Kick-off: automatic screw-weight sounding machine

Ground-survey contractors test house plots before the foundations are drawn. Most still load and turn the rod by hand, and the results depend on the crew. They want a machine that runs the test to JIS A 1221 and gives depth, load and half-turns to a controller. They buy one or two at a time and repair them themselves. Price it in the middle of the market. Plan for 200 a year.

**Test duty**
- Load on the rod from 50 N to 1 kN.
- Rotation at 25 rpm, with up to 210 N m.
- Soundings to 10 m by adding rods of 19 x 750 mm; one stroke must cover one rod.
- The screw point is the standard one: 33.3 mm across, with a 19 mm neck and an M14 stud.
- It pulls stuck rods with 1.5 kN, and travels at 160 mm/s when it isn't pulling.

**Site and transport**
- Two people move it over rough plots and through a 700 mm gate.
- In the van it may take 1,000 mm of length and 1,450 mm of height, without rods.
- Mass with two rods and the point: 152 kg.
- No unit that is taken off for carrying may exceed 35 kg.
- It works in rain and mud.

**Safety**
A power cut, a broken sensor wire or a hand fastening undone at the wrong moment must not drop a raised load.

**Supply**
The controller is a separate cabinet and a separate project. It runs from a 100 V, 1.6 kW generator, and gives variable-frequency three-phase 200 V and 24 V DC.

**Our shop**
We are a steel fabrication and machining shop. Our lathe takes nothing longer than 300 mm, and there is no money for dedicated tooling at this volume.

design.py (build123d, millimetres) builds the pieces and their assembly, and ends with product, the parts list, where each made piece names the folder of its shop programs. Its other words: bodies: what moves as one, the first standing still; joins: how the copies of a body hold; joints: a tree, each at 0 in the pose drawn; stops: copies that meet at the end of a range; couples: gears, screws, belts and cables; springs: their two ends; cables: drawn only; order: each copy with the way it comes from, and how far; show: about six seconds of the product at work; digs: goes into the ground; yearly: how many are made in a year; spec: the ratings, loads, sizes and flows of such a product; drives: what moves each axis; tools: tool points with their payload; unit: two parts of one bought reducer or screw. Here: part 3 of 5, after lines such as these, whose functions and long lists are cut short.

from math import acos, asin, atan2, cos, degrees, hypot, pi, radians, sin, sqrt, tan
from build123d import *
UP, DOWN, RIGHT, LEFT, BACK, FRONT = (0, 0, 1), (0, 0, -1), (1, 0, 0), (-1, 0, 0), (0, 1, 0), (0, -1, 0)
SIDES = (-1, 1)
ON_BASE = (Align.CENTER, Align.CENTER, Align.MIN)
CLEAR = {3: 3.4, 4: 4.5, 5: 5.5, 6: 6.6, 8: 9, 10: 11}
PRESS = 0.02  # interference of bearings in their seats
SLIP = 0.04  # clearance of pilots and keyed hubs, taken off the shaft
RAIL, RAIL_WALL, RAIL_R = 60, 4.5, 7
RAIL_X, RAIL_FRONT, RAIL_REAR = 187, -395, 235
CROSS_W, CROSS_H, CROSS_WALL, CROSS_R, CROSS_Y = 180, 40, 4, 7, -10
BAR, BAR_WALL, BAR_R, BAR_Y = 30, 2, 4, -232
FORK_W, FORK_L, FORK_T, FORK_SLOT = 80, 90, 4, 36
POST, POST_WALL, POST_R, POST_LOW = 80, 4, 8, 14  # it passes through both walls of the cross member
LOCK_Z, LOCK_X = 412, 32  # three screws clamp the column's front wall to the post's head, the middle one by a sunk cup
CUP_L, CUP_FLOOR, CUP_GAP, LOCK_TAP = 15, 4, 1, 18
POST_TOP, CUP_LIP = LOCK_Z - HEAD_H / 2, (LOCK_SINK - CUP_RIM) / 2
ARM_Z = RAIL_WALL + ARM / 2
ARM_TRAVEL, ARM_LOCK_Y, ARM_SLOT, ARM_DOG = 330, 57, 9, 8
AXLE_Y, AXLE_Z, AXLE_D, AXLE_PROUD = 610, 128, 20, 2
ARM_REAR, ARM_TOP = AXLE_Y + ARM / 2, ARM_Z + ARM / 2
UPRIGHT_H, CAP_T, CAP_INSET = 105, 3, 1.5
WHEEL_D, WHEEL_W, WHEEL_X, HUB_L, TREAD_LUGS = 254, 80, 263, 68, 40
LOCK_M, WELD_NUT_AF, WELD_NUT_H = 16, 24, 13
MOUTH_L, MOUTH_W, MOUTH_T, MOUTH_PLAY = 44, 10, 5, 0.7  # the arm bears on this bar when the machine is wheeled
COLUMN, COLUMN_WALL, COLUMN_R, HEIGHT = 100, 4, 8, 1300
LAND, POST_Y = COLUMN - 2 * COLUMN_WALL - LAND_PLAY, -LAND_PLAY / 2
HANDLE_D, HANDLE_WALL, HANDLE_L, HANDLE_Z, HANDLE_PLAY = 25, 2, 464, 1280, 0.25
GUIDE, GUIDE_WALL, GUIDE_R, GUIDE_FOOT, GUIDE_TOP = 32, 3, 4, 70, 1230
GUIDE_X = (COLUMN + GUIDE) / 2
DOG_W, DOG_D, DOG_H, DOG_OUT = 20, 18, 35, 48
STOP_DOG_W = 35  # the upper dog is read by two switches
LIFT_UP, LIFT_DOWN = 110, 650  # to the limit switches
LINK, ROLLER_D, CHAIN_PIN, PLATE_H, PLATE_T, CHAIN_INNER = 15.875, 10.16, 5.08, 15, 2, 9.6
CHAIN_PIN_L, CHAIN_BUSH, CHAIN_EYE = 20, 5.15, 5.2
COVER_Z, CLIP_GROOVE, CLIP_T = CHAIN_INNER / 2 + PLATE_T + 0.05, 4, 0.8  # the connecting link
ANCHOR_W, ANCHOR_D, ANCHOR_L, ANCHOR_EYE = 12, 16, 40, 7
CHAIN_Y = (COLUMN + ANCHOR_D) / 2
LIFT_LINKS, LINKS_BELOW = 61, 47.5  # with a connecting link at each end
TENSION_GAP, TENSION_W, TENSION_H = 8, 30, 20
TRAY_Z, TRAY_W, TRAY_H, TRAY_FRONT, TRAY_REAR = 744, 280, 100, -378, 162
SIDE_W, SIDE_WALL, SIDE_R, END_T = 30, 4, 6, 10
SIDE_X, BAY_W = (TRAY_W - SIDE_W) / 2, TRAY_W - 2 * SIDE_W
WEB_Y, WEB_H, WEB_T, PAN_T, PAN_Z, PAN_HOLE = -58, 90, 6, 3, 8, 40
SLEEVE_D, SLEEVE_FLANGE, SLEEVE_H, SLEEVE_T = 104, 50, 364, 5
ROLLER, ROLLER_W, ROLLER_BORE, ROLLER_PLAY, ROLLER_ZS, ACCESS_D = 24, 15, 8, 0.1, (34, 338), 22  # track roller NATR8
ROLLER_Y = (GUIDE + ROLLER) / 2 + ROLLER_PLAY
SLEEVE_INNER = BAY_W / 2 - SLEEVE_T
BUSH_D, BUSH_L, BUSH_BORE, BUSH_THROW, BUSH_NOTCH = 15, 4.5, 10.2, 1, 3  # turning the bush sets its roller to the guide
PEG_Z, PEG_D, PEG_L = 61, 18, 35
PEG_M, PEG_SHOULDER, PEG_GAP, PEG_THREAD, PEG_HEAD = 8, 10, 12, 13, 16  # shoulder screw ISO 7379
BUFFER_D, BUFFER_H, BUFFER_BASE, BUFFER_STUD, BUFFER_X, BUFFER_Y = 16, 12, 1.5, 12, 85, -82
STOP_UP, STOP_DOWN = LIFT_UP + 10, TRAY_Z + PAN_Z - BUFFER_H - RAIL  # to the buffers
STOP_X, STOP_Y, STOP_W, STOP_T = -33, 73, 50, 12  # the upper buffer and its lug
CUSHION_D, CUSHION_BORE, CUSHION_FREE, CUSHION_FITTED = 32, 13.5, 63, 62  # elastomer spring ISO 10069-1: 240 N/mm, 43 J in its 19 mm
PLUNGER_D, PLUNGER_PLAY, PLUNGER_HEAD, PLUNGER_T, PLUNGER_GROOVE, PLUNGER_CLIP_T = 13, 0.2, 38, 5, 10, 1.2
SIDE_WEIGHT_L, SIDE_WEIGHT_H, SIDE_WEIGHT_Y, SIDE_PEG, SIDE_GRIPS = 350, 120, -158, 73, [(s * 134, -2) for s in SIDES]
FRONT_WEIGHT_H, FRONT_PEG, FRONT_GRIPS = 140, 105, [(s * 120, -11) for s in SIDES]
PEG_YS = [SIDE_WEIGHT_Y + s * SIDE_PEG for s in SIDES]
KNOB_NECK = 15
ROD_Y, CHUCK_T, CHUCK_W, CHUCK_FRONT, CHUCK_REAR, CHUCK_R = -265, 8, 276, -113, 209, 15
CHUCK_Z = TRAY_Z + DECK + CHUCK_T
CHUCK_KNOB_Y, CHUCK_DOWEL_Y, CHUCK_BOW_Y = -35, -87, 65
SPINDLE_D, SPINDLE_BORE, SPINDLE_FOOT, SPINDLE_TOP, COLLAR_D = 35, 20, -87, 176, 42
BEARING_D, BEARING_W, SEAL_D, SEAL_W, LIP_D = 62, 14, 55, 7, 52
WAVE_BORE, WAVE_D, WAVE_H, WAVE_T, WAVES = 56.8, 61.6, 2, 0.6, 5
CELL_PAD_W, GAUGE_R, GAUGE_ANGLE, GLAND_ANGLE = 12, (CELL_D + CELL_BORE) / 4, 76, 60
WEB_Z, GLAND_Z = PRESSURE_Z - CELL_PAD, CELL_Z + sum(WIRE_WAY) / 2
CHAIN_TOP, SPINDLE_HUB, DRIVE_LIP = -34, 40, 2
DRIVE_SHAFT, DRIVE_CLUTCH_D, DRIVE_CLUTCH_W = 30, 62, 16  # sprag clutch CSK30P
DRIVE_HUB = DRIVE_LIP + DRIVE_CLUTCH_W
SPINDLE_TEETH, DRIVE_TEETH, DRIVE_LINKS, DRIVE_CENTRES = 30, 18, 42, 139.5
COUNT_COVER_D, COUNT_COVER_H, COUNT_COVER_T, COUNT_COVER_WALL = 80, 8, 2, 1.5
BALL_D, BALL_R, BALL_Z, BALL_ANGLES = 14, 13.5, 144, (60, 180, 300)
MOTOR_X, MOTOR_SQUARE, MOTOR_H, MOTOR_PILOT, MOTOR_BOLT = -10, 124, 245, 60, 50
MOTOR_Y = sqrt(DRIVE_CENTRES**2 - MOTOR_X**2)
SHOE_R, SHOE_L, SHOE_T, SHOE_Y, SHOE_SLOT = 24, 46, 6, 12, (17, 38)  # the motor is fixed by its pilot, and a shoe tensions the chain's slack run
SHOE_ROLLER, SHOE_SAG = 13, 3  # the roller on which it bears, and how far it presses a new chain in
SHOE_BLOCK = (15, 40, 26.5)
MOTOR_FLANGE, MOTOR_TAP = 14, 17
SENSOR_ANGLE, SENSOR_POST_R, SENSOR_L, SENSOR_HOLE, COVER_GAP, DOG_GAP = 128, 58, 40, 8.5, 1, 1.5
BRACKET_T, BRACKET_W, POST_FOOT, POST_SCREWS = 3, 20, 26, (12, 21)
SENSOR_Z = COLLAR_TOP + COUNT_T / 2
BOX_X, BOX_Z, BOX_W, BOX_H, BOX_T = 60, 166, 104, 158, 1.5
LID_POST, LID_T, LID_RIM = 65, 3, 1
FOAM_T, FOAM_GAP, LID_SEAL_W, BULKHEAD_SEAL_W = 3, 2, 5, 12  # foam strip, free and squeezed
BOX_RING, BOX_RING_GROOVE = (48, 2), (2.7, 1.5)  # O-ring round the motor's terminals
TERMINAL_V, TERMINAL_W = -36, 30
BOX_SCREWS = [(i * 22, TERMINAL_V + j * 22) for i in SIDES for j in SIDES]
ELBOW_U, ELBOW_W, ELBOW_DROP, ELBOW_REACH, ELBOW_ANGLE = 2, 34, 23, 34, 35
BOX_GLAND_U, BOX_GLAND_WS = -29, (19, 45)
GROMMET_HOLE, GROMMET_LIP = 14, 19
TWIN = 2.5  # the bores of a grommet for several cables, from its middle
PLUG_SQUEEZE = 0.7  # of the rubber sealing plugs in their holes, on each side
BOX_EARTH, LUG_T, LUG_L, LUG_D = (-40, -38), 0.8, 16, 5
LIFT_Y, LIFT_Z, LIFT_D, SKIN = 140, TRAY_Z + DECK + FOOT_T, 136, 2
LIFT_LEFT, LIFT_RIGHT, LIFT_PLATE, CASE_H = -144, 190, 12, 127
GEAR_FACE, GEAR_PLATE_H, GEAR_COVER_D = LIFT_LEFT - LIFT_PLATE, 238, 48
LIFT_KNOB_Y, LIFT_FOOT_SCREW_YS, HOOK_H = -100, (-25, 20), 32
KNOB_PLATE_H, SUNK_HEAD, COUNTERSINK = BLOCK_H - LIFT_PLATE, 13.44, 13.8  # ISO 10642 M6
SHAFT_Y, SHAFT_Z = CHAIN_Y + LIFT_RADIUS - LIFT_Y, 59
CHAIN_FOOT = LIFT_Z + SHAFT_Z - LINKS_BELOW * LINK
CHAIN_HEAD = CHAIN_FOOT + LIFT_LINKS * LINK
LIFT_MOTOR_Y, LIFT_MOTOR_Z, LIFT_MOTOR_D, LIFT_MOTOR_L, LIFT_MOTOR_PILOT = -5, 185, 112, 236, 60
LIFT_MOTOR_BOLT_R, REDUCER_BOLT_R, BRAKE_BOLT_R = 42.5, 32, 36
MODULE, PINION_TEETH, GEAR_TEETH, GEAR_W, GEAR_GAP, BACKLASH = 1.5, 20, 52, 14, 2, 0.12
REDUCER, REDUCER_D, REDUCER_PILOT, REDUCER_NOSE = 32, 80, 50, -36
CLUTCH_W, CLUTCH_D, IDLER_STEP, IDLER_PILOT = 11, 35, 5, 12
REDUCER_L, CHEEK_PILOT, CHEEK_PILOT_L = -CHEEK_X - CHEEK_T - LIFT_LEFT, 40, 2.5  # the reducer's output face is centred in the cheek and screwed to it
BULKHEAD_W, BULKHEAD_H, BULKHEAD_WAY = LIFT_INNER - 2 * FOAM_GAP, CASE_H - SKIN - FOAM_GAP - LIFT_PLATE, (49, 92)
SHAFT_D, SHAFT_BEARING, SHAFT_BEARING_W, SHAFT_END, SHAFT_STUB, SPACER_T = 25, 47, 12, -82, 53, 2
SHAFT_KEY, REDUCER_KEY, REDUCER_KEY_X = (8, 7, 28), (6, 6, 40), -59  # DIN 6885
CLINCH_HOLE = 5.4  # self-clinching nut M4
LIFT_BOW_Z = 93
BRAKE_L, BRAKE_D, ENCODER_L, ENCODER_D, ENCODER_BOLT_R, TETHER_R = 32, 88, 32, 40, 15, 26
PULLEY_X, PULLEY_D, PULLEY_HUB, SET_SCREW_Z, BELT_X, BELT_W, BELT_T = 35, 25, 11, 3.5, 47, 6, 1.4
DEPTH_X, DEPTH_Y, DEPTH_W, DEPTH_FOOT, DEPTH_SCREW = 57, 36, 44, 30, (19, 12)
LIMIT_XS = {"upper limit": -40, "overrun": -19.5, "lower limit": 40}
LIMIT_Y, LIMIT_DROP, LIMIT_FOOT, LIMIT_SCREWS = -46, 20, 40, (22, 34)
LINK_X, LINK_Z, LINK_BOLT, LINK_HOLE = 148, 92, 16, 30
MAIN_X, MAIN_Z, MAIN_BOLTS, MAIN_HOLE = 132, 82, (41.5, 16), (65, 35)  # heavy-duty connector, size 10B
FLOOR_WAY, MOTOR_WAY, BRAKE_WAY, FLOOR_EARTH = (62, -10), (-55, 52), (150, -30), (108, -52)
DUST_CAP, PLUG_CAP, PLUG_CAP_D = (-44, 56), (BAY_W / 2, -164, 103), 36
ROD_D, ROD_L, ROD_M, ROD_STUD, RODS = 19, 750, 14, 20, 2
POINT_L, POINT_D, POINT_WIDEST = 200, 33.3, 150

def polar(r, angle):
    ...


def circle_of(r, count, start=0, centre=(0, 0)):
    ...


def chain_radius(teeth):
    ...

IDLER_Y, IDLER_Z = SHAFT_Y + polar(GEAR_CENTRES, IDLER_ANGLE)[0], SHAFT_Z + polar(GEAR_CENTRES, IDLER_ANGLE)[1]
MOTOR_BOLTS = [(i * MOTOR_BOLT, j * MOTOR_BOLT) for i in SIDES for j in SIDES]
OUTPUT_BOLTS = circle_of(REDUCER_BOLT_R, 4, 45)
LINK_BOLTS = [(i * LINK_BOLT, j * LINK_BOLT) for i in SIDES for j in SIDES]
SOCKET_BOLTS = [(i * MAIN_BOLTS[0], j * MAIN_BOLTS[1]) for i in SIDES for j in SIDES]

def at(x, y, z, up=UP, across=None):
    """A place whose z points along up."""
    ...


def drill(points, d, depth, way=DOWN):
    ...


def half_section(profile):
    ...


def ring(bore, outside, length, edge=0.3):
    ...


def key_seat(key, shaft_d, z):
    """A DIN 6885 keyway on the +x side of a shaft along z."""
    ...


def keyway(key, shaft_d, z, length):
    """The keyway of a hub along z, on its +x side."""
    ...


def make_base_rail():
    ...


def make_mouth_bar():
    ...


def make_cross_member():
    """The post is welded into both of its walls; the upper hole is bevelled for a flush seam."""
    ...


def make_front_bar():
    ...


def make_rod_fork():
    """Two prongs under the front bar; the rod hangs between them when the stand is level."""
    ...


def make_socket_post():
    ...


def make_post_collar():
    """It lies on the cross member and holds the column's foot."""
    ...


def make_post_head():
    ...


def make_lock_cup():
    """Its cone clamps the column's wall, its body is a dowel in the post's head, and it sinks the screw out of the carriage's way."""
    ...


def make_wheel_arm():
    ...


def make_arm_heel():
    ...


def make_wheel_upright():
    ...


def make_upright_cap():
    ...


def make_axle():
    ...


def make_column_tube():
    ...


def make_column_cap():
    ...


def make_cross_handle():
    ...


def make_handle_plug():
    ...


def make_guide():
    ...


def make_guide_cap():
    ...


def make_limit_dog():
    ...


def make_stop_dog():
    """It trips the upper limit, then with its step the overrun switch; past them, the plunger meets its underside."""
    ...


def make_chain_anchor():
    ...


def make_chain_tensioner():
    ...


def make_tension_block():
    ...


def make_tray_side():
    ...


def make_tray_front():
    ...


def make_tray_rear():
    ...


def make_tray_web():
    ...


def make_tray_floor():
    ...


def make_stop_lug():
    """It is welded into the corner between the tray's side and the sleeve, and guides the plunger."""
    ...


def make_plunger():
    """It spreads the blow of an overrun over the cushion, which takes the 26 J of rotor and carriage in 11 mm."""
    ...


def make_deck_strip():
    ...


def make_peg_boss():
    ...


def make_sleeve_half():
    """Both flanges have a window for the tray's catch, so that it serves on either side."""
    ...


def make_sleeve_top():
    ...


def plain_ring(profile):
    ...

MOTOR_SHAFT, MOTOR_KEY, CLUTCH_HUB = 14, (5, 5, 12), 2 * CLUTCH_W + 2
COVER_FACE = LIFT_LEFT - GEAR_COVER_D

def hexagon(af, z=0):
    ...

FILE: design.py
def shank(m, length):
    tip = min(0.12 * m, 0.6)
    return [(0, -length), (m / 2, -length, tip), (m / 2, 0)]


def make_cap_screw(m, length):  # ISO 4762
    head, key = {3: (5.5, 2.5), 4: (7, 3), 5: (8.5, 4), 6: (10, 5), 8: (13, 6), 10: (16, 8)}[m]
    with BuildPart() as p:
        revolve(half_section(shank(m, length) + [(head / 2, 0), (head / 2, m, 0.1 * m), (0, m)]), Axis.Z)
        extrude(hexagon(key, m), amount=-0.55 * m, mode=Mode.SUBTRACT)
    return p.part


def make_button_screw(m, length):  # ISO 7380
    head, key = {4: (7.6, 2.5), 5: (9.5, 3), 6: (10.5, 4)}[m]
    high = 0.55 * m
    with BuildPart() as p:
        with BuildSketch(Plane.XZ):
            with BuildLine():
                Polyline((0.22 * head, high), (0, high), (0, -length), (m / 2 - 0.5, -length), (m / 2, 0.5 - length), (m / 2, 0), (head / 2, 0), (head / 2, 0.15 * high))
                RadiusArc((0.22 * head, high), (head / 2, 0.15 * high), 0.6 * head)
            make_face()
        revolve(axis=Axis.Z)
        extrude(hexagon(key, high), amount=-0.6 * high, mode=Mode.SUBTRACT)
    return p.part


def make_sunk_screw(length):  # ISO 10642 M6
    with BuildPart() as p:
        revolve(half_section(shank(6, length)[:2] + [(3, 3 - SUNK_HEAD / 2), (SUNK_HEAD / 2, 0), (0, 0)]), Axis.Z)
        extrude(hexagon(4), amount=-2.5, mode=Mode.SUBTRACT)
    return p.part


def make_shoulder_screw():  # ISO 7379; z = 0 is the face of its shoulder
    r = (PEG_SHOULDER - SLIP) / 2
    with BuildPart() as p:
        revolve(half_section(shank(PEG_M, PEG_THREAD) + [(r, 0), (r, PEG_GAP), (PEG_HEAD / 2, PEG_GAP), (PEG_HEAD / 2, PEG_GAP + 7, 0.8), (0, PEG_GAP + 7)]), Axis.Z)
        extrude(hexagon(5, PEG_GAP + 7), amount=-4.2, mode=Mode.SUBTRACT)
    return p.part


def make_set_screw(m, length):  # ISO 4026
    with BuildPart() as p:
        revolve(half_section(shank(m, length) + [(0, 0)]), Axis.Z)
        extrude(hexagon(m / 2), amount=-m / 2, mode=Mode.SUBTRACT)
    return p.part


def make_nut(m, af, high, insert=0):
    with BuildPart() as p:
        extrude(hexagon(af), amount=high)
        revolve(half_section([(0, 0), (af / 2, 0), (0.58 * af, 0.06 * af), (0.58 * af, high - 0.06 * af), (af / 2, high), (0, high)]), Axis.Z, mode=Mode.INTERSECT)
        if insert:
            revolve(half_section([(0, high), (0.47 * af, high), (0.47 * af, high + insert, 1.2), (0, high + insert)]), Axis.Z)
        drill([(0, 0, 0)], m, high + insert, UP)
    return p.part


def make_clinch_nut():  # M4
    return plain_ring([(2, -0.9), (CLINCH_HOLE / 2, -0.9), (CLINCH_HOLE / 2, 0), (3.95, 0), (3.95, 2), (2, 2)])


def make_earth_stud():  # self-clinching, M4 x 10
    return plain_ring([(0, 0), (2, 0), (2, 10, 0.48), (0, 10)])


def make_ring_terminal():
    with BuildPart() as p:
        with BuildSketch():
            Circle(4)
            Rectangle(LUG_L / 2, 4, align=(Align.MIN, Align.CENTER))
            Circle(2.15, mode=Mode.SUBTRACT)
        extrude(amount=LUG_T)
        with Locations(Plane((LUG_L, 0, LUG_D / 2), z_dir=LEFT)):
            Cylinder(LUG_D / 2, 10, align=ON_BASE)
    return p.part


def make_washer(bore, outside, thick):
    with BuildPart() as p:
        Cylinder(outside / 2, thick, align=ON_BASE)
        drill([(0, 0, 0)], bore, thick, UP)
    return p.part


def make_dowel(d, length):  # ISO 2338
    return plain_ring([(0, 0), (d / 2, 0, 0.1 * d), (d / 2, length, 0.1 * d), (0, length)])


def make_key(key):  # DIN 6885 A
    with BuildPart() as p:
        with BuildSketch(Plane.YZ):
            SlotOverall(key[2], key[0], rotation=90)
        extrude(amount=key[1])
    return p.part


def make_clip(groove, outside, thick):
    with BuildPart() as p:
        with BuildSketch():
            Circle(outside / 2)
            Circle(groove / 2, mode=Mode.SUBTRACT)
            Rectangle(outside, min(0.7 * groove, 6), align=(Align.MIN, Align.CENTER), mode=Mode.SUBTRACT)
        extrude(amount=thick)
    return p.part


def make_track_roller():
    bore, r = ROLLER_BORE / 2, ROLLER / 2
    return plain_ring([(bore, 0), (9.5, 0), (9.5, 0.5), (r, 0.5, 0.3), (r, ROLLER_W - 0.5, 0.3), (9.5, ROLLER_W - 0.5), (9.5, ROLLER_W), (bore, ROLLER_W)])


def make_inner_ring(bore, outside, width):
    return make_washer(bore, bore + 0.32 * (outside - bore), width)


def make_outer_ring(bore, outside, width):
    """With its balls or rollers and its shields, which lie below the faces."""
    inner, race = (bore + 0.32 * (outside - bore)) / 2 + 0.03, (outside - 0.3 * (outside - bore)) / 2
    return plain_ring([(inner, 0.3), (race, 0.3), (race, 0), (outside / 2, 0, 0.3), (outside / 2, width, 0.3), (race, width), (race, width - 0.3), (inner, width - 0.3)])


def make_lip_seal():
    return plain_ring([(COLLAR_D / 2, 1), (COLLAR_D / 2 + 2, 0), (SEAL_D / 2, 0, 0.3), (SEAL_D / 2, SEAL_W, 0.5), (SEAL_D / 2 - 1.5, SEAL_W), (SEAL_D / 2 - 1.5, 1.5), (COLLAR_D / 2 + 2, 1.5),
                       (COLLAR_D / 2 + 2, SEAL_W - 1), (COLLAR_D / 2, SEAL_W - 2)])


def make_lock_nut():  # KM7, M35 x 1.5
    with BuildPart() as p:
        revolve(half_section([(SPINDLE_D / 2, 0), (26, 0, 0.5), (26, 6), (22, 8), (SPINDLE_D / 2, 8)]), Axis.Z)
        with PolarLocations(26, 4):
            Box(4, 5, 8, align=ON_BASE, mode=Mode.SUBTRACT)
    return p.part


def make_ball():
    with BuildPart() as p:
        Sphere(BALL_D / 2)
    return p.part


def make_o_ring(bore, cord):
    with BuildPart() as p:
        Torus((bore + cord) / 2, cord / 2)
    return p.part


def make_wave_spring():
    rise = (WAVE_H + 0.2 - WAVE_T) / 2
    with BuildPart() as p:
        with BuildLine() as rims:
            for d in (WAVE_BORE, WAVE_D):
                Spline(*[(*polar(d / 2, a), rise * (1 - cos(radians(WAVES * a)))) for a in range(0, 358, 3)])
        extrude(Face.make_surface_from_curves(*rims.edges()), amount=WAVE_T, dir=UP)
    return p.part


def make_buffer():
    return plain_ring([(0, BUFFER_BASE), (BUFFER_D / 2, BUFFER_BASE), (BUFFER_D / 2, BUFFER_H, 1), (0, BUFFER_H)])


def make_buffer_stud():
    return plain_ring(shank(6, BUFFER_STUD) + [(BUFFER_D / 2, 0), (BUFFER_D / 2, BUFFER_BASE), (0, BUFFER_BASE)])


def make_lid_seal():
    with BuildPart() as p:
        with BuildSketch():
            RectangleRounded(BOX_W + 2 * LID_RIM, BOX_H + 2 * LID_RIM, LID_RIM)
            Rectangle(BOX_W + 2 * LID_RIM - 2 * LID_SEAL_W, BOX_H + 2 * LID_RIM - 2 * LID_SEAL_W, mode=Mode.SUBTRACT)
        extrude(amount=-FOAM_T)
    return p.part


def make_bulkhead_seal():
    with BuildPart() as p:
        with BuildSketch() as s:
            Rectangle(BULKHEAD_W + 2 * FOAM_T, BULKHEAD_H + FOAM_T, align=(Align.CENTER, Align.MIN))
            fillet(s.vertices().group_by(Axis.Y)[-1], FOAM_T)
            Rectangle(BULKHEAD_W, BULKHEAD_H, align=(Align.CENTER, Align.MIN), mode=Mode.SUBTRACT)
        extrude(amount=BULKHEAD_SEAL_W / 2, both=True)
    return p.part


def make_clutch(bore, outside, width, key):
    with BuildPart() as p:
        revolve(half_section(ring(bore, outside, width)), Axis.Z)
        Box(bore / 2 + 1.5, key, width, align=(Align.MIN, Align.CENTER, Align.MIN), mode=Mode.SUBTRACT)
    return p.part


def make_hex_spacer(m, af, length, stud=0):
    with BuildPart() as p:
        extrude(hexagon(af), amount=length)
        drill([(0, 0, length)], m, 2.5 * m)
        if stud:
            Cylinder(m / 2, stud, align=(Align.CENTER, Align.CENTER, Align.MAX))
        else:
            drill([(0, 0, 0)], m, 2.5 * m, UP)
    return p.part


def cable_seal(profile, wall, cables):
    """It has a tight bore for each cable."""
    with BuildPart() as p:
        revolve(half_section([*profile, (GROMMET_LIP / 2, wall), (GROMMET_LIP / 2, wall + 2, 0.8), (0, wall + 2)]), Axis.Z)
        for place, d in zip(circle_of(TWIN * (len(cables) > 1), len(cables), 180), cables):
            drill([(*place, -2)], d, wall + 4, UP)
    return p.part


def make_grommet(wall, *cables):
    return cable_seal([(0, -2), (GROMMET_LIP / 2, -2, 0.8), (GROMMET_LIP / 2, 0), (GROMMET_HOLE / 2, 0), (GROMMET_HOLE / 2, wall)], wall, cables)


def make_sealing_plug(wall, *cables):
    r = GROMMET_HOLE / 2 + PLUG_SQUEEZE
    return cable_seal([(0, 0), (r, 0, 2 * PLUG_SQUEEZE), (r, wall)], wall, cables)

def make_gland(m):  # M12 or M16 x 1.5
    af, neck, cap, high, bore = {12: (15, 12, 16.8, 22, 6), 16: (19, 15.2, 21.3, 25, 10)}[m]
    with BuildPart() as p:
        revolve(half_section([(0, -8), (m / 2, -8), (m / 2, 0), (neck / 2, 3.5), (neck / 2, 5.5), (cap / 2, 5.5), (cap / 2, high - 6), (neck / 2, high), (0, high)]), Axis.Z)
        extrude(hexagon(af), amount=3.5)
        drill([(0, 0, high)], bore, high + 8)
    return p.part


def chain_plates(links, z):
    with BuildSketch(Plane.XY.offset(z)) as s:
        with Locations(*[pin for link in links for pin in link]):
            Circle(PLATE_H / 2)
        with Locations(*[Location(((a[0] + b[0]) / 2, (a[1] + b[1]) / 2), degrees(atan2(b[1] - a[1], b[0] - a[0]))) for a, b in links]):
            Rectangle(LINK, 0.75 * PLATE_H)
    return s.sketch


def roller_chain(pins, closed):
    """Links between the given pins in the XY plane. An open chain ends in inner links, whose bushes take the connecting links."""
    links = list(zip(pins, pins[1:] + pins[:1] * closed))
    with BuildPart() as p:
        for layer, some in enumerate((links[::2], links[1::2])):
            for z in (CHAIN_INNER / 2 + layer * PLATE_T, -CHAIN_INNER / 2 - (layer + 1) * PLATE_T):
                extrude(chain_plates(some, z), amount=PLATE_T, dir=UP)
        with Locations(*pins):
            Cylinder(ROLLER_D / 2, CHAIN_INNER)
        with Locations(*(pins if closed else pins[1:-1])):
            Cylinder(CHAIN_PIN / 2, CHAIN_PIN_L)
        if not closed:
            drill([(*pin, CHAIN_PIN_L / 2) for pin in (pins[0], pins[-1])], CHAIN_BUSH, CHAIN_PIN_L)
    return p.part


def make_lift_chain():
    return roller_chain([(0, k * LINK) for k in range(1, LIFT_LINKS)], closed=False)


END_LINK, CLIP_Z = [(0, 0), (0, LINK)], COVER_Z + PLATE_T


def make_connecting_link():
    """One plate with two riveted pins, which are grooved for the spring clip."""
    r, top = CHAIN_PIN / 2, CLIP_Z + CLIP_T + 0.05
    pin = plain_ring([(0, -CHAIN_PIN_L / 2), (r, -CHAIN_PIN_L / 2), (r, CLIP_Z), (CLIP_GROOVE / 2, CLIP_Z), (CLIP_GROOVE / 2, top), (r, top), (r, top + 1.5, 0.4), (0, top + 1.5)])
    with BuildPart() as p:
        extrude(chain_plates([END_LINK], -CHAIN_INNER / 2 - 2 * PLATE_T), amount=PLATE_T, dir=UP)
        with Locations(*END_LINK):
            add(pin)
    return p.part


def make_link_cover():
    with BuildPart() as p:
        extrude(chain_plates([END_LINK], COVER_Z), amount=PLATE_T, dir=UP)
        drill([(*pin, CLIP_Z) for pin in END_LINK], CHAIN_PIN + SLIP, PLATE_T)
    return p.part


def make_link_clip():
    """It goes over one pin by its window, and is pushed along until its legs snap round the other."""
    with BuildPart() as p:
        with BuildSketch(Plane.XY.offset(CLIP_Z)):
            with Locations((0, LINK / 2)):
                SlotCenterToCenter(LINK, 9, rotation=90)
                SlotCenterToCenter(LINK, CLIP_GROOVE, rotation=90, mode=Mode.SUBTRACT)
                SlotCenterToCenter(4, CHAIN_PIN + 0.3, rotation=90, mode=Mode.SUBTRACT)
            with Locations((0, LINK)):
                Rectangle(CLIP_GROOVE - 0.8, LINK, align=(Align.CENTER, Align.MIN), mode=Mode.SUBTRACT)
        extrude(amount=CLIP_T)
    return p.part


def drive_chain_pins():
    """The rollers round both sprockets, the first at the far side of the spindle's; and the angle in which the slack run faces."""
    big, small, line = chain_radius(SPINDLE_TEETH), chain_radius(DRIVE_TEETH), degrees(atan2(MOTOR_Y, MOTOR_X))
    leave = degrees(acos((big - small) / DRIVE_CENTRES))
    on_big, on_small = (180 - leave) * SPINDLE_TEETH / 360, leave * DRIVE_TEETH / 360
    free = DRIVE_LINKS / 2 - on_big - on_small
    pins = []
    for k in range(DRIVE_LINKS):
        side, n = (1, k) if k <= DRIVE_LINKS / 2 else (-1, DRIVE_LINKS - k)
        start, end = Vector(polar(big, line - side * leave)), Vector(MOTOR_X, MOTOR_Y) + Vector(polar(small, line - side * leave))
        if n <= on_big:
            pin = Vector(polar(big, line + 180 + side * n * 360 / SPINDLE_TEETH))
        elif n < on_big + free:
            sag = SHOE_SAG * min((n - on_big) / (SHOE_ROLLER - on_big), (on_big + free - n) / (on_big + free - SHOE_ROLLER)) if side > 0 else 0
            pin = start + (end - start) * ((n - on_big) / free) - Vector(polar(sag, line - leave))
        else:
            pin = Vector(MOTOR_X, MOTOR_Y) + Vector(polar(small, line - side * (DRIVE_LINKS / 2 - n) * 360 / DRIVE_TEETH))
        pins.append((pin.X, pin.Y))
    return pins, line - leave


DRIVE_PINS, SLACK_ANGLE = drive_chain_pins()
SHOE_SEAT = Pos(*DRIVE_PINS[SHOE_ROLLER], -CHUCK_T) * Rot(Z=SLACK_ANGLE) * Pos(ROLLER_D / 2 + SHOE_SAG + SHOE_SLOT[0])


def make_drive_chain():
    return roller_chain(DRIVE_PINS, closed=True)


def make_tyre():  # 3.50-4
    r, w = WHEEL_D / 2, WHEEL_W / 2
    with BuildPart() as groove:
        with BuildSketch(Plane.XZ):
            Polygon((r - 6, 15), (r + 2, 15), (r + 2, w + 2), (r - 24, w + 2), (r - 20, 34), align=None)
        extrude(amount=2.5, both=True)
    with BuildPart() as p:
        with BuildSketch(Plane.XZ):
            with BuildLine():
                ThreePointArc((62, -27), (88, -w), (r - 11, -33))
                ThreePointArc((r - 11, -33), (r, 0), (r - 11, 33))
                ThreePointArc((r - 11, 33), (88, w), (62, 27))
                Polyline((62, 27), (52, 27), (52, -27), (62, -27))
            make_face()
            with Locations(*[(r, z) for z in (-10, 0, 10)]):
                Rectangle(8, 3, mode=Mode.SUBTRACT)
        revolve(axis=Axis.Z)
        with PolarLocations(0, TREAD_LUGS):
            with Locations(Rot(Z=0), Rot(Z=180 / TREAD_LUGS) * Rot(X=180)):
                add(groove.part, mode=Mode.SUBTRACT)
    return p.part


def make_wheel_rim():
    seat = (42 - PRESS) / 2
    half = [(18, HUB_L / 2 - 12), (seat, HUB_L / 2 - 12), (seat, HUB_L / 2), (24, HUB_L / 2), (24, 8), (49, 8), (50, 30), (62, 30), (62, 27), (52, 27)]
    with BuildPart() as p:
        revolve(half_section(half + [(r, -z) for r, z in reversed(half)]), Axis.Z)
        with BuildSketch():
            with PolarLocations(37, 4, 45):
                RegularPolygon(6.5, 6, major_radius=False)
        extrude(amount=14, both=True)
    return p.part


def make_lock_stud():
    """Its shoulder clamps the wheel arm, and its dog runs in the arm's slot."""
    return plain_ring([(0, -6), (ARM_DOG / 2, -6, 0.5), (ARM_DOG / 2, 0), (LOCK_M / 2, 0), (LOCK_M / 2, 40), (0, 40)])


def lobed_knob(d, high, hub, stud):
    with BuildPart() as p:
        Cylinder(d / 2, high, align=ON_BASE)
        fillet(p.edges().filter_by(GeomType.CIRCLE), 2.5)
        with PolarLocations(d / 2 + 2.5, 8):
            Cylinder(3.5, high, align=ON_BASE, mode=Mode.SUBTRACT)
        if hub:
            Cylinder(stud / 2 + 4, hub, align=(Align.CENTER, Align.CENTER, Align.MAX))
        drill([(0, 0, -hub)], stud, hub + 2, UP)
    return p.part


def make_lock_knob():
    return lobed_knob(34, 12, 13, LOCK_M)


def make_clamp_stud():
    """It is run down by its knob, and tightened with a spanner on its collar."""
    with BuildPart() as p:
        revolve(half_section(shank(8, 38) + [(5, 0), (5, KNOB_NECK + 2), (0, KNOB_NECK + 2)]), Axis.Z)
        extrude(hexagon(13), amount=6)
    return p.part


def make_clamp_knob():
    return lobed_knob(28, 7, 0, 10)


def make_rod_stud():  # a stud, as the rod is too long for the lathe
    return plain_ring([(0, -2 * ROD_STUD), (ROD_M / 2, -2 * ROD_STUD, 1), (ROD_M / 2, 0, 1), (0, 0)])


def make_screw_point():
    """Square, twisted once to the right."""
    with BuildPart() as p:
        for z in (k * POINT_L / 16 for k in range(17)):
            with BuildSketch(Plane.XY.offset(z - POINT_L)):
                RegularPolygon(1 + (POINT_D / 2 - 1) * min(z / POINT_WIDEST, 1), 4, rotation=360 * z / POINT_L)
        loft()
        revolve(half_section([(0, -POINT_L - 1), (POINT_D / 2 + 1, -POINT_L - 1), (POINT_D / 2 + 1, POINT_WIDEST - POINT_L), (ROD_D / 2, 0), (0, 0)]), Axis.Z, mode=Mode.INTERSECT)
        Cylinder(ROD_M / 2, ROD_STUD, align=ON_BASE)
    return p.part


# ---------------------------------------------------------------- motors, gearing and electrics that are bought

PAD_Z, PAD_FACE = BOX_Z + TERMINAL_V, BOX_X - MOTOR_X
DRIVE_CLUTCH_Z = CHAIN_TOP - DRIVE_HUB


def make_chuck_motor():
    """Square flange, gearhead, bearing shield, finned stator, fan cowl and terminal board."""
    fins, cowl, corner = 98, 195, 24
    with BuildPart() as p:
        with BuildSketch():
            RectangleRounded(MOTOR_SQUARE, MOTOR_SQUARE, 10)
        extrude(amount=MOTOR_FLANGE)
        Cylinder((MOTOR_PILOT - SLIP) / 2, 4, align=(Align.CENTER, Align.CENTER, Align.MAX))
        for low, high, across, r in ((MOTOR_FLANGE, 66, 116, 40), (66, 70, 119, 38), (70, fins, 108, 30), (fins, cowl, 116, 34), (cowl, MOTOR_H, MOTOR_SQUARE, 38)):
            with BuildSketch(Plane.XY.offset(low)):
                RectangleRounded(across, across, r)
            extrude(amount=high - low)
        fillet(p.faces().sort_by(Axis.Z)[-1].edges(), 16)
        with BuildSketch(Plane.XY.offset(fins)):
            with PolarLocations(0, 4):
                with Locations(*[Pos(corner, corner) * Rot(Z=a) * Pos(34) for a in range(0, 91, 18)], *[(58, s * 15) for s in SIDES]):
                    Rectangle(12, 4.5)
        extrude(amount=cowl - fins, mode=Mode.SUBTRACT)
        with Locations(*[(u, v, MOTOR_FLANGE) for u, v in MOTOR_BOLTS]):
            Cylinder(9, 8, align=ON_BASE)
            Cylinder(6.5, 16, align=ON_BASE)
        with BuildSketch(Plane.XY.offset(MOTOR_FLANGE + 16)):  # the sockets of the gearhead's screws
            with Locations(*MOTOR_BOLTS):
                RegularPolygon(3, 6, major_radius=False)
        extrude(amount=-4.4, mode=Mode.SUBTRACT)
        with Locations(*[Rot(Z=a) * Pos(58, 0, MOTOR_FLANGE) for a in (0, 90, 180, 270)]):  # ribs
            Box(6, 8, 10, align=ON_BASE)
        with Locations(*[Rot(Z=a) * at(corner * sqrt(2) + 37, 0, cowl + 9, RIGHT) for a in (45, 135, 225, 315)]):  # the cowl's screws
            Cylinder(3.5, 3.5, align=ON_BASE)
        with Locations((0, 0, PAD_Z)):
            Box(PAD_FACE, 60, 60, align=(Align.MIN, Align.CENTER, Align.CENTER))
            Box(PAD_FACE + 12, TERMINAL_W, TERMINAL_W, align=(Align.MIN, Align.CENTER, Align.CENTER))
        with BuildSketch(at(PAD_FACE, 0, PAD_Z, RIGHT)):
            Circle((sum(BOX_RING) + BOX_RING_GROOVE[0]) / 2)
            Circle((sum(BOX_RING) - BOX_RING_GROOVE[0]) / 2, mode=Mode.SUBTRACT)
        extrude(amount=-BOX_RING_GROOVE[1], mode=Mode.SUBTRACT)
        drill([(PAD_FACE, u, BOX_Z + v) for u, v in BOX_SCREWS], 5, 11, LEFT)
        drill([(u, v, 0) for u, v in MOTOR_BOLTS], 8, MOTOR_TAP, UP)
        drill([(0, 0, -4)], DRIVE_SHAFT + 6.1, 54, UP)
        with Locations((0, 0, MOTOR_H)):
            with GridLocations(12, 12, 5, 5):
                Box(8, 8, 8, mode=Mode.SUBTRACT)
    return p.part


def make_chuck_motor_shaft():
    r, shoulder = DRIVE_SHAFT / 2, CHAIN_TOP - DRIVE_LIP
    with BuildPart() as p:
        revolve(half_section([(0, DRIVE_CLUTCH_Z), (r, DRIVE_CLUTCH_Z, 0.5), (r, shoulder), (r + 3, shoulder), (r + 3, 49.9), (0, 49.9)]), Axis.Z)
        with Locations((0, 0, DRIVE_CLUTCH_Z + 1)):
            Box(r + 1.3, 8, DRIVE_CLUTCH_W - 2, align=(Align.MIN, Align.CENTER, Align.MIN))
        drill([(0, 0, DRIVE_CLUTCH_Z)], 8, 19, UP)
    return p.part


MOTOR_BOX_Z, MOTOR_BOX_REACH = 190, 108


def make_lift_stator():
    """Face flange at z = 0, finned body, and the terminal box toward +x."""
    r = LIFT_MOTOR_D / 2
    with BuildPart() as p:
        with BuildSketch():
            RectangleRounded(LIFT_MOTOR_D, LIFT_MOTOR_D, 36)
        extrude(amount=42)
        Cylinder((LIFT_MOTOR_PILOT - SLIP) / 2, 3, align=(Align.CENTER, Align.CENTER, Align.MAX))
        with BuildSketch(Plane.XY.offset(42)):
            Circle(r)
            with PolarLocations(r, 30):
                Rectangle(12, 6, mode=Mode.SUBTRACT)
        extrude(amount=LIFT_MOTOR_L - 62)
        with Locations((0, 0, LIFT_MOTOR_L - 20)):
            Cylinder(r - 1, 20, align=ON_BASE)
        with Locations((0, 0, MOTOR_BOX_Z)):
            Box(r + 10, 50, 44, align=(Align.MIN, Align.CENTER, Align.CENTER))
        with BuildSketch(Plane.YZ.offset(r + 8)):
            with Locations((0, MOTOR_BOX_Z)):
                RectangleRounded(88, 66, 10)
        extrude(amount=MOTOR_BOX_REACH - r - 8)
        fillet(p.faces().sort_by(Axis.X)[-1].edges(), 5)
        with BuildSketch(Plane.YZ.offset(MOTOR_BOX_REACH - 14)):  # the rim of its lid
            with Locations((0, MOTOR_BOX_Z)):
                RectangleRounded(91, 69, 11.5)
        extrude(amount=4)
        with Locations(*[at(MOTOR_BOX_REACH, i * 34, MOTOR_BOX_Z + j * 23, RIGHT) for i in SIDES for j in SIDES]):
            Cylinder(3.5, 2, align=ON_BASE)
        with Locations((r + 28, 0, MOTOR_BOX_Z - 53)):
            Cylinder(11, 20, align=ON_BASE)
        revolve(half_section([(0, -3), (10.05, -3), (10.05, 50), (30.3, 50), (30.3, 190), (6.05, 190), (6.05, LIFT_MOTOR_L), (0, LIFT_MOTOR_L)]), Axis.Z, mode=Mode.SUBTRACT)
        drill([(u, v, 0) for u, v in circle_of(LIFT_MOTOR_BOLT_R, 4, 45)], 6, 13, UP)
        drill([(u, v, LIFT_MOTOR_L) for u, v in circle_of(BRAKE_BOLT_R, 3, 90)], 4, 11)
    return p.part


def make_lift_rotor():
    seat, tail = -LIFT_PLATE - GEAR_GAP, LIFT_MOTOR_L + BRAKE_L
    with BuildPart() as p:
        revolve(half_section([(0, seat - GEAR_W), (MOTOR_SHAFT / 2, seat - GEAR_W, 0.5), (MOTOR_SHAFT / 2, seat), (10, seat), (10, 50.1), (30, 50.1), (30, 189.9), (6, 189.9), (6, tail), (4, tail),
                              (4, tail + ENCODER_L + 8, 0.5), (0, tail + ENCODER_L + 8)]), Axis.Z)
        extrude(key_seat(MOTOR_KEY, MOTOR_SHAFT, seat - GEAR_W / 2), amount=MOTOR_KEY[1])
        with Locations((0, 0, LIFT_MOTOR_L + 2)):
            Box(7.5, 4, 12, align=(Align.MIN, Align.CENTER, Align.MIN))
        drill([(0, 0, seat - GEAR_W)], 5, 12, UP)
    return p.part


def make_brake_body():
    """Flange, armature gap and coil."""
    r = BRAKE_D / 2
    with BuildPart() as p:
        revolve(half_section([(13, 0), (r, 0), (r, BRAKE_L, 1), (9, BRAKE_L), (9, 15), (13, 15), (13, 10), (30.5, 10), (30.5, 4), (13, 4)]), Axis.Z)
        drill([(u, v, 0) for u, v in circle_of(BRAKE_BOLT_R, 3, 90)], CLEAR[4], BRAKE_L, UP)
        drill([(0, s * TETHER_R, BRAKE_L) for s in SIDES], 3, 8)
    return p.part


def make_brake_disc():
    with BuildPart() as p:
        revolve(half_section([(6, 1), (12.5, 1), (12.5, 4.1), (30, 4.1), (30, 9.9), (12.5, 9.9), (12.5, 14.5), (6, 14.5)]), Axis.Z)
        Box(7.8, 4, 15, align=(Align.MIN, Align.CENTER, Align.MIN), mode=Mode.SUBTRACT)
    return p.part


def make_motor_encoder():
    with BuildPart() as p:
        with BuildSketch():
            SlotCenterToCenter(2 * TETHER_R, 12, rotation=90)
            Circle(ENCODER_D / 2)
        extrude(amount=1)
        revolve(half_section([(0, 0), (ENCODER_D / 2, 0), (ENCODER_D / 2, ENCODER_L, 1.5), (0, ENCODER_L)]), Axis.Z)
        revolve(half_section([(0, 0), (7.05, 0), (7.05, 12), (15.5, 12), (15.5, 14.2), (7.05, 14.2), (7.05, ENCODER_L), (0, ENCODER_L)]), Axis.Z, mode=Mode.SUBTRACT)
        drill([(0, s * TETHER_R, 1) for s in SIDES], CLEAR[3], 1)
    return p.part


def make_encoder_hub():
    with BuildPart() as p:
        revolve(half_section([(4, 0), (7, 0), (7, 12.1), (15, 12.1), (15, 14.1), (7, 14.1), (7, ENCODER_L + 0.5), (9, ENCODER_L + 0.5), (9, ENCODER_L + 2 * SET_SCREW_Z), (4, ENCODER_L + 2 * SET_SCREW_Z)]), Axis.Z)
        drill([(0, 0, ENCODER_L + SET_SCREW_Z)], 4, 9, BACK)
    return p.part


def make_depth_encoder():
    with BuildPart() as p:
        revolve(half_section([(3.05, -5), (10, -5, 0.5), (10, 0), (ENCODER_D / 2, 0), (ENCODER_D / 2, ENCODER_L, 1.5), (0, ENCODER_L), (0, 14.2), (12.5, 14.2), (12.5, 12), (3.05, 12)]), Axis.Z)
        drill([(u, v, 0) for u, v in circle_of(ENCODER_BOLT_R, 3, 90)], 3, 7, UP)
    return p.part


def make_depth_encoder_shaft():
    end = PULLEY_X - DEPTH_X - BRACKET_T
    return plain_ring([(0, end), (3, end, 0.3), (3, 12.1), (12, 12.1), (12, 14.1), (0, 14.1)])


def make_pulley(bore):  # 2GT, 40 teeth, with a set screw in its hub
    r, a, b = PULLEY_D / 2, BELT_X - PULLEY_X - BELT_W / 2 - 0.5, BELT_X - PULLEY_X + BELT_W / 2 + 0.5
    with BuildPart() as p:
        revolve(half_section([(bore / 2, 0), (PULLEY_HUB, 0), (PULLEY_HUB, a - 1), (r + 2.5, a - 1), (r + 2.5, a), (r, a), (r, b), (r + 2.5, b), (r + 2.5, b + 1), (bore / 2, b + 1)]), Axis.Z)
        drill([(0, 0, SET_SCREW_Z)], 4, PULLEY_HUB, BACK)
    return p.part


def make_belt():
    with BuildPart() as p:
        with BuildSketch():
            SlotCenterToCenter(DEPTH_Y - SHAFT_Y, PULLEY_D + 2 * BELT_T)
            SlotCenterToCenter(DEPTH_Y - SHAFT_Y, PULLEY_D, mode=Mode.SUBTRACT)
        extrude(amount=BELT_W / 2, both=True)
    return p.part


def make_reducer_case():
    r, nose, pilot = REDUCER_D / 2, REDUCER_NOSE - LIFT_LEFT + 0.1, (CHEEK_PILOT - SLIP) / 2
    with BuildPart() as p:
        revolve(half_section([(10.05, -3), ((REDUCER_PILOT - SLIP) / 2, -3, 0.5), ((REDUCER_PILOT - SLIP) / 2, 0), (r, 0, 1), (r, REDUCER_L, 1), (pilot, REDUCER_L), (pilot, REDUCER_L + CHEEK_PILOT_L, 0.5),
                              (17, REDUCER_L + CHEEK_PILOT_L), (17, nose), (20.05, nose), (20.05, 80), (30.5, 80), (30.5, 20), (10.05, 20)]), Axis.Z)
        drill([(u, v, 0) for u, v in OUTPUT_BOLTS], 6, 13, UP)
        drill([(u, v, REDUCER_L) for u, v in OUTPUT_BOLTS], 6, 14)
    return p.part


def make_reducer_input():
    seat = -LIFT_PLATE - GEAR_GAP - CLUTCH_HUB + 2 * CLUTCH_W
    with BuildPart() as p:
        revolve(half_section([(0, seat - 2 * CLUTCH_W), (7.5, seat - 2 * CLUTCH_W, 0.5), (7.5, seat), (10, seat), (10, 20.1), (30, 20.1), (30, 48), (0, 48)]), Axis.Z)
        with Locations((0, 0, seat - 2 * CLUTCH_W + 1)):
            Box(8.8, 5, 2 * CLUTCH_W - 2, align=(Align.MIN, Align.CENTER, Align.MIN))
        drill([(0, 0, seat - 2 * CLUTCH_W)], 5, 12, UP)
    return p.part


def make_reducer_output():
    nose, floor = REDUCER_NOSE - LIFT_LEFT, SHAFT_END - 2 - LIFT_LEFT
    with BuildPart() as p:
        revolve(half_section([(0, 48.1), (30, 48.1), (30, 79.9), (20, 79.9), (20, nose, 0.5), (10, nose, 0.5), (10, floor), (0, floor)]), Axis.Z)
        keyway(REDUCER_KEY, 20, floor, nose - floor)
    return p.part


def make_proximity_switch():  # M8 x 1; its sensing face is at z = 0
    return plain_ring([(0, 0), (4, 0, 0.4), (4, SENSOR_L - 6), (3.3, SENSOR_L - 6), (3.3, SENSOR_L), (0, SENSOR_L)])


def make_strain_gauge():
    with BuildPart() as p:
        Box(5, 10, 0.4, align=ON_BASE)
    return p.part


def make_cell_terminal():
    with BuildPart() as p:
        Box(6, 4, 0.5, align=ON_BASE)
    return p.part


def make_link_socket():
    with BuildPart() as p:
        with BuildSketch():
            RectangleRounded(42, 42, 5)
        extrude(amount=3)
        revolve(half_section([(0, -14), (LINK_HOLE / 2 - 0.2, -14, 1), (LINK_HOLE / 2 - 0.2, 0), (16, 0), (16, 20, 1), (13, 20), (13, 8), (0, 8)]), Axis.Z)
        with Locations((12.5, 0, 8)):
            Box(3, 2.5, 12, align=ON_BASE)
        drill([(u, v, 3) for u, v in LINK_BOLTS], CLEAR[3], 3)
    return p.part


LINK_PLUG_L = 90


def make_link_plug():
    with BuildPart() as p:
        revolve(half_section([(0, 8), (10.9, 8), (10.9, 20), (16, 20), (16, 8), (21, 8, 1), (21, 28, 1), (17, 28), (17, 46), (19, 46, 1), (19, 60, 1), (16, 60), (16, 72), (18, 72, 1), (18, 84), (13, LINK_PLUG_L), (0, LINK_PLUG_L)]), Axis.Z)
        with Locations((0, 0, 11)):
            with PolarLocations(21.5, 18):
                Cylinder(1.3, 14, align=ON_BASE, mode=Mode.SUBTRACT)
    return p.part


def make_dust_cap():
    return plain_ring([(0, 0), (21, 0, 1.5), (21, 18, 1), (16, 18), (16, 4), (0, 4)])


def make_plug_cap():
    return plain_ring([(0, 0), (PLUG_CAP_D / 2, 0, 1.5), (PLUG_CAP_D / 2, 6, 0.5), (15.5, 6), (15.5, 17, 1), (13.5, 17), (13.5, 3), (0, 3)])


LATCH_Z = 38


def make_main_socket():
    with BuildPart() as p:
        with BuildSketch():
            RectangleRounded(93, 44, 4)
        extrude(amount=4)
        with BuildSketch():
            RectangleRounded(73, 43, 5)
        extrude(amount=24)
        with BuildSketch():
            RectangleRounded(MAIN_HOLE[0] - 2, MAIN_HOLE[1] - 2, 3)
        extrude(amount=-16)
        with BuildSketch(Plane.XY.offset(24)):
            RectangleRounded(60, 30, 2)
            with Locations((30, 15)):
                Rectangle(10, 10, mode=Mode.SUBTRACT)
        extrude(amount=-14, mode=Mode.SUBTRACT)
        with BuildSketch(Plane.YZ):  # two spring latches
            Polygon((21.5, 6), (22.8, 6), (22.8, 42), (24.5, 47), (23.6, 47), (20.9, 40), (20.9, LATCH_Z), (21.8, LATCH_Z), (21.8, 10), (21.5, 10), align=None)
            mirror(about=Plane.YZ)
        extrude(amount=20, both=True)
        drill([(u, v, 4) for u, v in SOCKET_BOLTS], CLEAR[4], 4)
    return p.part


MAIN_PLUG_L, MAIN_CABLE = 120, 22
BOOT_D, BOOT_R, BOOT_BEND, BOOT_BEAD_D, BOOT_BEAD_L = 32, 70, 45, 35, 8
BOOT_END = Pos(BOOT_R) * Rot(Y=BOOT_BEND) * Pos(-BOOT_R)


def make_main_plug():
    with BuildPart() as p:
        with BuildSketch(Plane.XY.offset(24)):
            RectangleRounded(73, 43, 5)
        extrude(amount=68)
        fillet(p.faces().sort_by(Axis.Z)[-1].edges(), 4)
        with BuildSketch(Plane.XY.offset(24)):
            RectangleRounded(59.8, 29.8, 2)
            with Locations((30, 15)):
                Rectangle(10.2, 10.2, mode=Mode.SUBTRACT)
        extrude(amount=-13)
        with Locations(*[(0, s * 21.5, LATCH_Z) for s in SIDES]):
            Box(42, 2, 8, align=ON_BASE, mode=Mode.SUBTRACT)
        extrude(hexagon(34, 92), amount=8)
        revolve(half_section([(0, 100), (16, 100), (16, MAIN_PLUG_L, 3), (0, MAIN_PLUG_L)]), Axis.Z)
    return p.part


def make_plug_boot():
    """A rubber sleeve behind the plug's gland, which bends with the cable and keeps it from kinking."""
    with BuildPart() as p:
        with BuildSketch():
            Circle(BOOT_D / 2)
            Circle(MAIN_CABLE / 2, mode=Mode.SUBTRACT)
        revolve(axis=Axis((BOOT_R, 0, 0), (0, 1, 0)), revolution_arc=BOOT_BEND)
        with BuildSketch(Plane(BOOT_END)):
            Circle(BOOT_BEAD_D / 2)
            Circle(MAIN_CABLE / 2, mode=Mode.SUBTRACT)
        extrude(amount=BOOT_BEAD_L)
        fillet(p.edges().filter_by(GeomType.CIRCLE).filter_by(lambda edge: abs(edge.radius - BOOT_BEAD_D / 2) < 0.01), 1)
    return p.part


def make_elbow_gland():  # M25 x 1.5, for corrugated conduit of 20; the thread points up, the outlet along +x
    with BuildPart() as p:
        Cylinder(12.5, 10, align=ON_BASE)
        extrude(hexagon(30), amount=-6)
        Cylinder(14, ELBOW_DROP, align=(Align.CENTER, Align.CENTER, Align.MAX))
        with Locations((0, 0, -ELBOW_DROP)):
            Sphere(14.5)
        with Locations(Plane((0, 0, -ELBOW_DROP), z_dir=RIGHT)):
            Cylinder(13.5, ELBOW_REACH, align=ON_BASE)
        with BuildSketch(Plane.YZ.offset(ELBOW_REACH - 12)):
            with Locations((0, -ELBOW_DROP)):
                RegularPolygon(15, 6, major_radius=False)
        extrude(amount=10)
    return p.part


# ---------------------------------------------------------------- assembly

TRAY, CHUCK, LIFT = Pos(Z=TRAY_Z), Pos(0, ROD_Y, CHUCK_Z), Pos(0, LIFT_Y, LIFT_Z)
BOX = CHUCK * at(BOX_X, MOTOR_Y, BOX_Z, RIGHT)
GEAR_MOTOR = CHUCK * Pos(MOTOR_X, MOTOR_Y)
SHOE_AT = CHUCK * SHOE_SEAT * Pos(Z=-SHOE_BLOCK[2] - SHOE_T)
CHAIN_LINE = degrees(atan2(MOTOR_Y, MOTOR_X))
SPINDLE_AT = CHUCK * Rot(Z=CHAIN_LINE + 180)
SENSOR_POST = CHUCK * Rot(Z=SENSOR_ANGLE) * Pos(SENSOR_POST_R)
ELBOW = CHUCK * Pos(BOX_X + ELBOW_W, MOTOR_Y + ELBOW_U, BOX_Z - BOX_H / 2) * Rot(Z=ELBOW_ANGLE)
LINK_AT, MAIN_AT = LIFT * at(LINK_X, -LIFT_D / 2, LINK_Z, FRONT), LIFT * at(MAIN_X, LIFT_D / 2, MAIN_Z, BACK)
FAR_PLUG = Pos(560, 930, 21.5) * Rot(Z=-BOOT_BEND) * at(0, 0, 0, LEFT)
BOOTS = [MAIN_AT * Pos(Z=MAIN_PLUG_L) * Rot(Z=160), FAR_PLUG * Pos(Z=MAIN_PLUG_L) * Rot(Z=180)]
OUTWARD = {-1: LEFT, 1: RIGHT}
GEAR_X, BRAKE_X = GEAR_FACE - GEAR_GAP, LIFT_LEFT + LIFT_MOTOR_L
LIMIT_Z = LIFT_Z - LIMIT_DROP
TENSION_Z = CHAIN_HEAD + ANCHOR_L - ANCHOR_EYE + TENSION_GAP
CUP_AT = at(0, -COLUMN / 2, LOCK_Z, FRONT)


def on_shaft(x, turn=0):
    return LIFT * at(x, SHAFT_Y, SHAFT_Z, RIGHT) * Rot(Z=turn)


def on_motor(x, turn=0):
    return LIFT * at(x, LIFT_MOTOR_Y, LIFT_MOTOR_Z, RIGHT) * Rot(Z=turn)


def on_idler(x, turn=0):
    return LIFT * at(x, IDLER_Y, IDLER_Z, RIGHT) * Rot(Z=turn)


def on_encoder(x):
    return LIFT * at(x, DEPTH_Y, SHAFT_Z, RIGHT)


def on_cell(angle):
    return CHUCK * Rot(Z=angle) * Pos(GAUGE_R, 0, WEB_Z)


def on_axle(side, x):
    return at(side * x, AXLE_Y, AXLE_Z, OUTWARD[side])


def radial(angle, r, z):
    """A place on the spindle whose z points outward."""
    return SPINDLE_AT * Rot(Z=angle) * at(r, 0, z, RIGHT)


FLIP = Rot(X=180)
PADS = [TRAY * at(s * SLEEVE_INNER, 0, z, OUTWARD[-s]) for s in SIDES for z in ROLLER_ZS]
PINS = [pad * Pos(s * ROLLER_Y) for pad in PADS for s in SIDES]
BUSHES = [TRAY * at(s * BAY_W / 2, j * ROLLER_Y, z - BUSH_THROW, OUTWARD[s], (0, s, 0)) for s in SIDES for z in ROLLER_ZS for j in SIDES]
STOP_LUG = Pos(STOP_X, STOP_Y, LIMIT_Z + LIFT_UP - STOP_UP - PLUNGER_T - CUSHION_FITTED)
BUFFERS = [TRAY * at(s * BUFFER_X, BUFFER_Y, PAN_Z, DOWN) for s in SIDES]
CHAIN_ENDS = [at(0, CHAIN_Y, CHAIN_FOOT, RIGHT), at(0, CHAIN_Y, CHAIN_HEAD, RIGHT, FRONT)]
SIDE_WEIGHTS = [TRAY * at(s * TRAY_W / 2, SIDE_WEIGHT_Y, PEG_Z, OUTWARD[s], (0, s, 0)) for s in SIDES]
FRONT_WEIGHT = TRAY * at(0, TRAY_FRONT - END_T, PEG_Z, FRONT)
WEIGHTS = [(place, SIDE_PEG, SIDE_GRIPS) for place in SIDE_WEIGHTS] + [(FRONT_WEIGHT, FRONT_PEG, FRONT_GRIPS)]
BLOCKS = [unit * Pos(s * SIDE_X, y) for unit, y in ((CHUCK, CHUCK_KNOB_Y), (LIFT, LIFT_KNOB_Y)) for s in SIDES]
LIMITS = [LIFT * at(x, LIMIT_Y, 0, DOWN, BACK) for x in LIMIT_XS.values()]
SWITCH_MOUNTS = [SENSOR_POST * at(0, 0, SENSOR_Z, RIGHT), *[place * at(0, 0, LIMIT_DROP, RIGHT) for place in LIMITS]]
SWITCH_REACH = [SENSOR_POST_R - COUNT_COVER_D / 2 - COVER_GAP, *[LIFT_Y + LIMIT_Y - COLUMN / 2 - DOG_D - DOG_GAP] * len(LIMITS)]
LIFT_BOWS = [LIFT * at(x, 0, LIFT_BOW_Z, way, UP) for x, way in ((COVER_FACE, LEFT), (LIFT_RIGHT, RIGHT))]
SET_HUBS = [(on_shaft(PULLEY_X), 6 - SLIP / 2), (on_encoder(PULLEY_X), 3), (on_motor(BRAKE_X + BRAKE_L + ENCODER_L), 4)]
WALLS = ((-1, FRONT), (1, BACK))
BOX_GLANDS = [BOX * at(BOX_GLAND_U, -BOX_H / 2, w, FRONT, UP) for w in BOX_GLAND_WS]
LUGS = [BOX * Pos(*BOX_EARTH, BOX_T) * Rot(Z=90), LIFT * Pos(*FLOOR_EARTH, LIFT_PLATE) * Rot(Z=90)]

if __name__ == "__main__":
    def copies(piece, places):
        return [place * piece for place in places]

    assembly = Compound(children=[
        *copies(make_base_rail(), [Pos(s * RAIL_X, 0, RAIL / 2) for s in SIDES]),  # Base rail
        *copies(make_mouth_bar(), [Pos(s * RAIL_X, RAIL_REAR, ARM_TOP + MOUTH_PLAY) for s in SIDES]),  # Mouth bar
        Pos(0, CROSS_Y, RAIL - CROSS_H / 2) * make_cross_member(),  # Cross member-1
        Pos(0, BAR_Y, RAIL - BAR / 2) * make_front_bar(),  # Front bar-1
        Pos(0, BAR_Y, RAIL - BAR - FORK_T) * make_rod_fork(),  # Rod fork-1

        Pos(0, POST_Y, POST_LOW) * make_socket_post(),  # Socket post-1
        Pos(0, POST_Y, RAIL) * make_post_collar(),  # Post collar-1
        Pos(0, POST_Y, POST_TOP) * make_post_head(),  # Post head-1
        *copies(make_nut(LOCK_M, WELD_NUT_AF, WELD_NUT_H), [Pos(s * RAIL_X, ARM_LOCK_Y, RAIL) for s in SIDES]),  # Weld nut
        *copies(make_lock_stud(), [Pos(s * RAIL_X, ARM_LOCK_Y, ARM_TOP) for s in SIDES]),  # Lock stud
        *copies(make_lock_knob(), [Pos(s * RAIL_X, ARM_LOCK_Y, ARM_TOP + 38) for s in SIDES]),  # Lock knob
        *copies(make_wheel_arm(), [Pos(s * RAIL_X, 0, ARM_Z) for s in SIDES]),  # Wheel arm
        *copies(make_arm_heel(), [at(s * RAIL_X, AXLE_Y, ARM_Z, (0, 1, -1)) for s in SIDES]),  # Arm heel
        *copies(make_wheel_upright(), [Pos(s * RAIL_X, AXLE_Y, ARM_TOP) for s in SIDES]),  # Wheel upright
        *copies(make_upright_cap(), [Pos(s * RAIL_X, AXLE_Y, ARM_TOP + UPRIGHT_H) for s in SIDES]),  # Upright cap
        *copies(make_axle(), [on_axle(s, RAIL_X) for s in SIDES]),  # Axle
        *copies(make_tyre(), [on_axle(s, WHEEL_X) for s in SIDES]),  # Tyre
        *copies(make_wheel_rim(), [on_axle(s, WHEEL_X) for s in SIDES]),  # Wheel rim
        *copies(make_inner_ring(20, 42, 12), [on_axle(s, x) for s in SIDES for x in (WHEEL_X - HUB_L / 2, WHEEL_X + HUB_L / 2 - 12)]),  # Wheel bearing inner
        *copies(make_outer_ring(20, 42, 12), [on_axle(s, x) for s in SIDES for x in (WHEEL_X - HUB_L / 2, WHEEL_X + HUB_L / 2 - 12)]),  # Wheel bearing outer
        *copies(make_washer(13, 24, 2.5), [on_axle(s, WHEEL_X + HUB_L / 2) for s in SIDES]),  # Axle washer
        *copies(make_nut(12, 18, 10.8, 3.6), [on_axle(s, WHEEL_X + HUB_L / 2 + 2.5) for s in SIDES]),  # Axle nut

        Pos(Z=RAIL) * make_column_tube(),  # Column tube-1
        Pos(Z=HEIGHT - CAP_T) * make_column_cap(),  # Column cap-1
        at(0, 0, HANDLE_Z, RIGHT) * make_cross_handle(),  # Cross handle-1
        *copies(make_handle_plug(), [at(s * HANDLE_L / 2, 0, HANDLE_Z, OUTWARD[s]) for s in SIDES]),  # Handle plug
        *copies(make_guide(), [Pos(s * GUIDE_X, 0, GUIDE_FOOT) for s in SIDES]),  # Guide
        *copies(make_guide_cap(), [Pos(s * GUIDE_X, 0, GUIDE_TOP) for s in SIDES]),  # Guide cap
        Pos(DOG_OUT - DOG_W / 2, (COLUMN + DOG_D) / 2, LIMIT_Z - LIFT_DOWN - DOG_H) * make_limit_dog(),  # Limit dog-1
        Pos(STOP_DOG_W / 2 - DOG_OUT, (COLUMN + DOG_D) / 2, LIMIT_Z + LIFT_UP) * make_stop_dog(),  # Stop dog-1
        Pos(0, CHAIN_Y, CHAIN_FOOT) * make_chain_anchor(),  # Chain anchor-1
        Pos(0, CHAIN_Y, CHAIN_HEAD) * make_chain_tensioner(),  # Chain tensioner-1
        Pos(0, CHAIN_Y, TENSION_Z) * make_tension_block(),  # Tension block-1
        Pos(0, CHAIN_Y, TENSION_Z + TENSION_H) * make_cap_screw(6, 40),  # Tension screw-1
        Pos(0, CHAIN_Y, TENSION_Z - TENSION_GAP) * make_nut(6, 10, 3),  # Tension nut-1
        CHAIN_ENDS[0] * make_lift_chain(),  # Lift chain-1
        *copies(make_connecting_link(), CHAIN_ENDS),  # Connecting link
        *copies(make_link_cover(), CHAIN_ENDS),  # Link cover
        *copies(make_link_clip(), CHAIN_ENDS),  # Link clip
        CUP_AT * make_lock_cup(),  # Lock cup-1
        CUP_AT * Pos(Z=CUP_FLOOR - CUP_L) * make_cap_screw(10, 20),  # Column lock screw-1
        *copies(make_button_screw(6, 20), [at(s * LOCK_X, -COLUMN / 2, LOCK_Z, FRONT) for s in SIDES]),  # Column screw

        *copies(make_tray_side(), [TRAY * Pos(s * SIDE_X, 0, TRAY_H / 2) for s in SIDES]),  # Tray side
        TRAY * at(0, TRAY_FRONT, TRAY_H / 2, FRONT) * make_tray_front(),  # Tray front-1
        TRAY * at(0, TRAY_REAR + END_T, TRAY_H / 2, FRONT) * make_tray_rear(),  # Tray rear-1
        TRAY * at(0, WEB_Y, WEB_H / 2, FRONT) * make_tray_web(),  # Tray web-1
        TRAY * Pos(0, ROD_Y, PAN_Z) * make_tray_floor(),  # Tray floor-1
        *copies(make_deck_strip(), [TRAY * Pos(s * SIDE_X, 0, TRAY_H) for s in SIDES]),  # Deck strip
        *copies(make_peg_boss(), [TRAY * at(s * TRAY_W / 2, y, PEG_Z, OUTWARD[-s]) for s in SIDES for y in PEG_YS]),  # Peg boss
        *copies(make_sleeve_half(), [TRAY * at(s * BAY_W / 2, 0, 0, UP, OUTWARD[s]) for s in SIDES]),  # Sleeve half
        TRAY * Pos(Z=SLEEVE_H) * make_sleeve_top(),  # Sleeve top-1
        STOP_LUG * make_stop_lug(),  # Stop lug-1
        STOP_LUG * make_washer(CUSHION_BORE, CUSHION_D, CUSHION_FREE),  # Cushion-1
        STOP_LUG * make_plunger(),  # Plunger-1
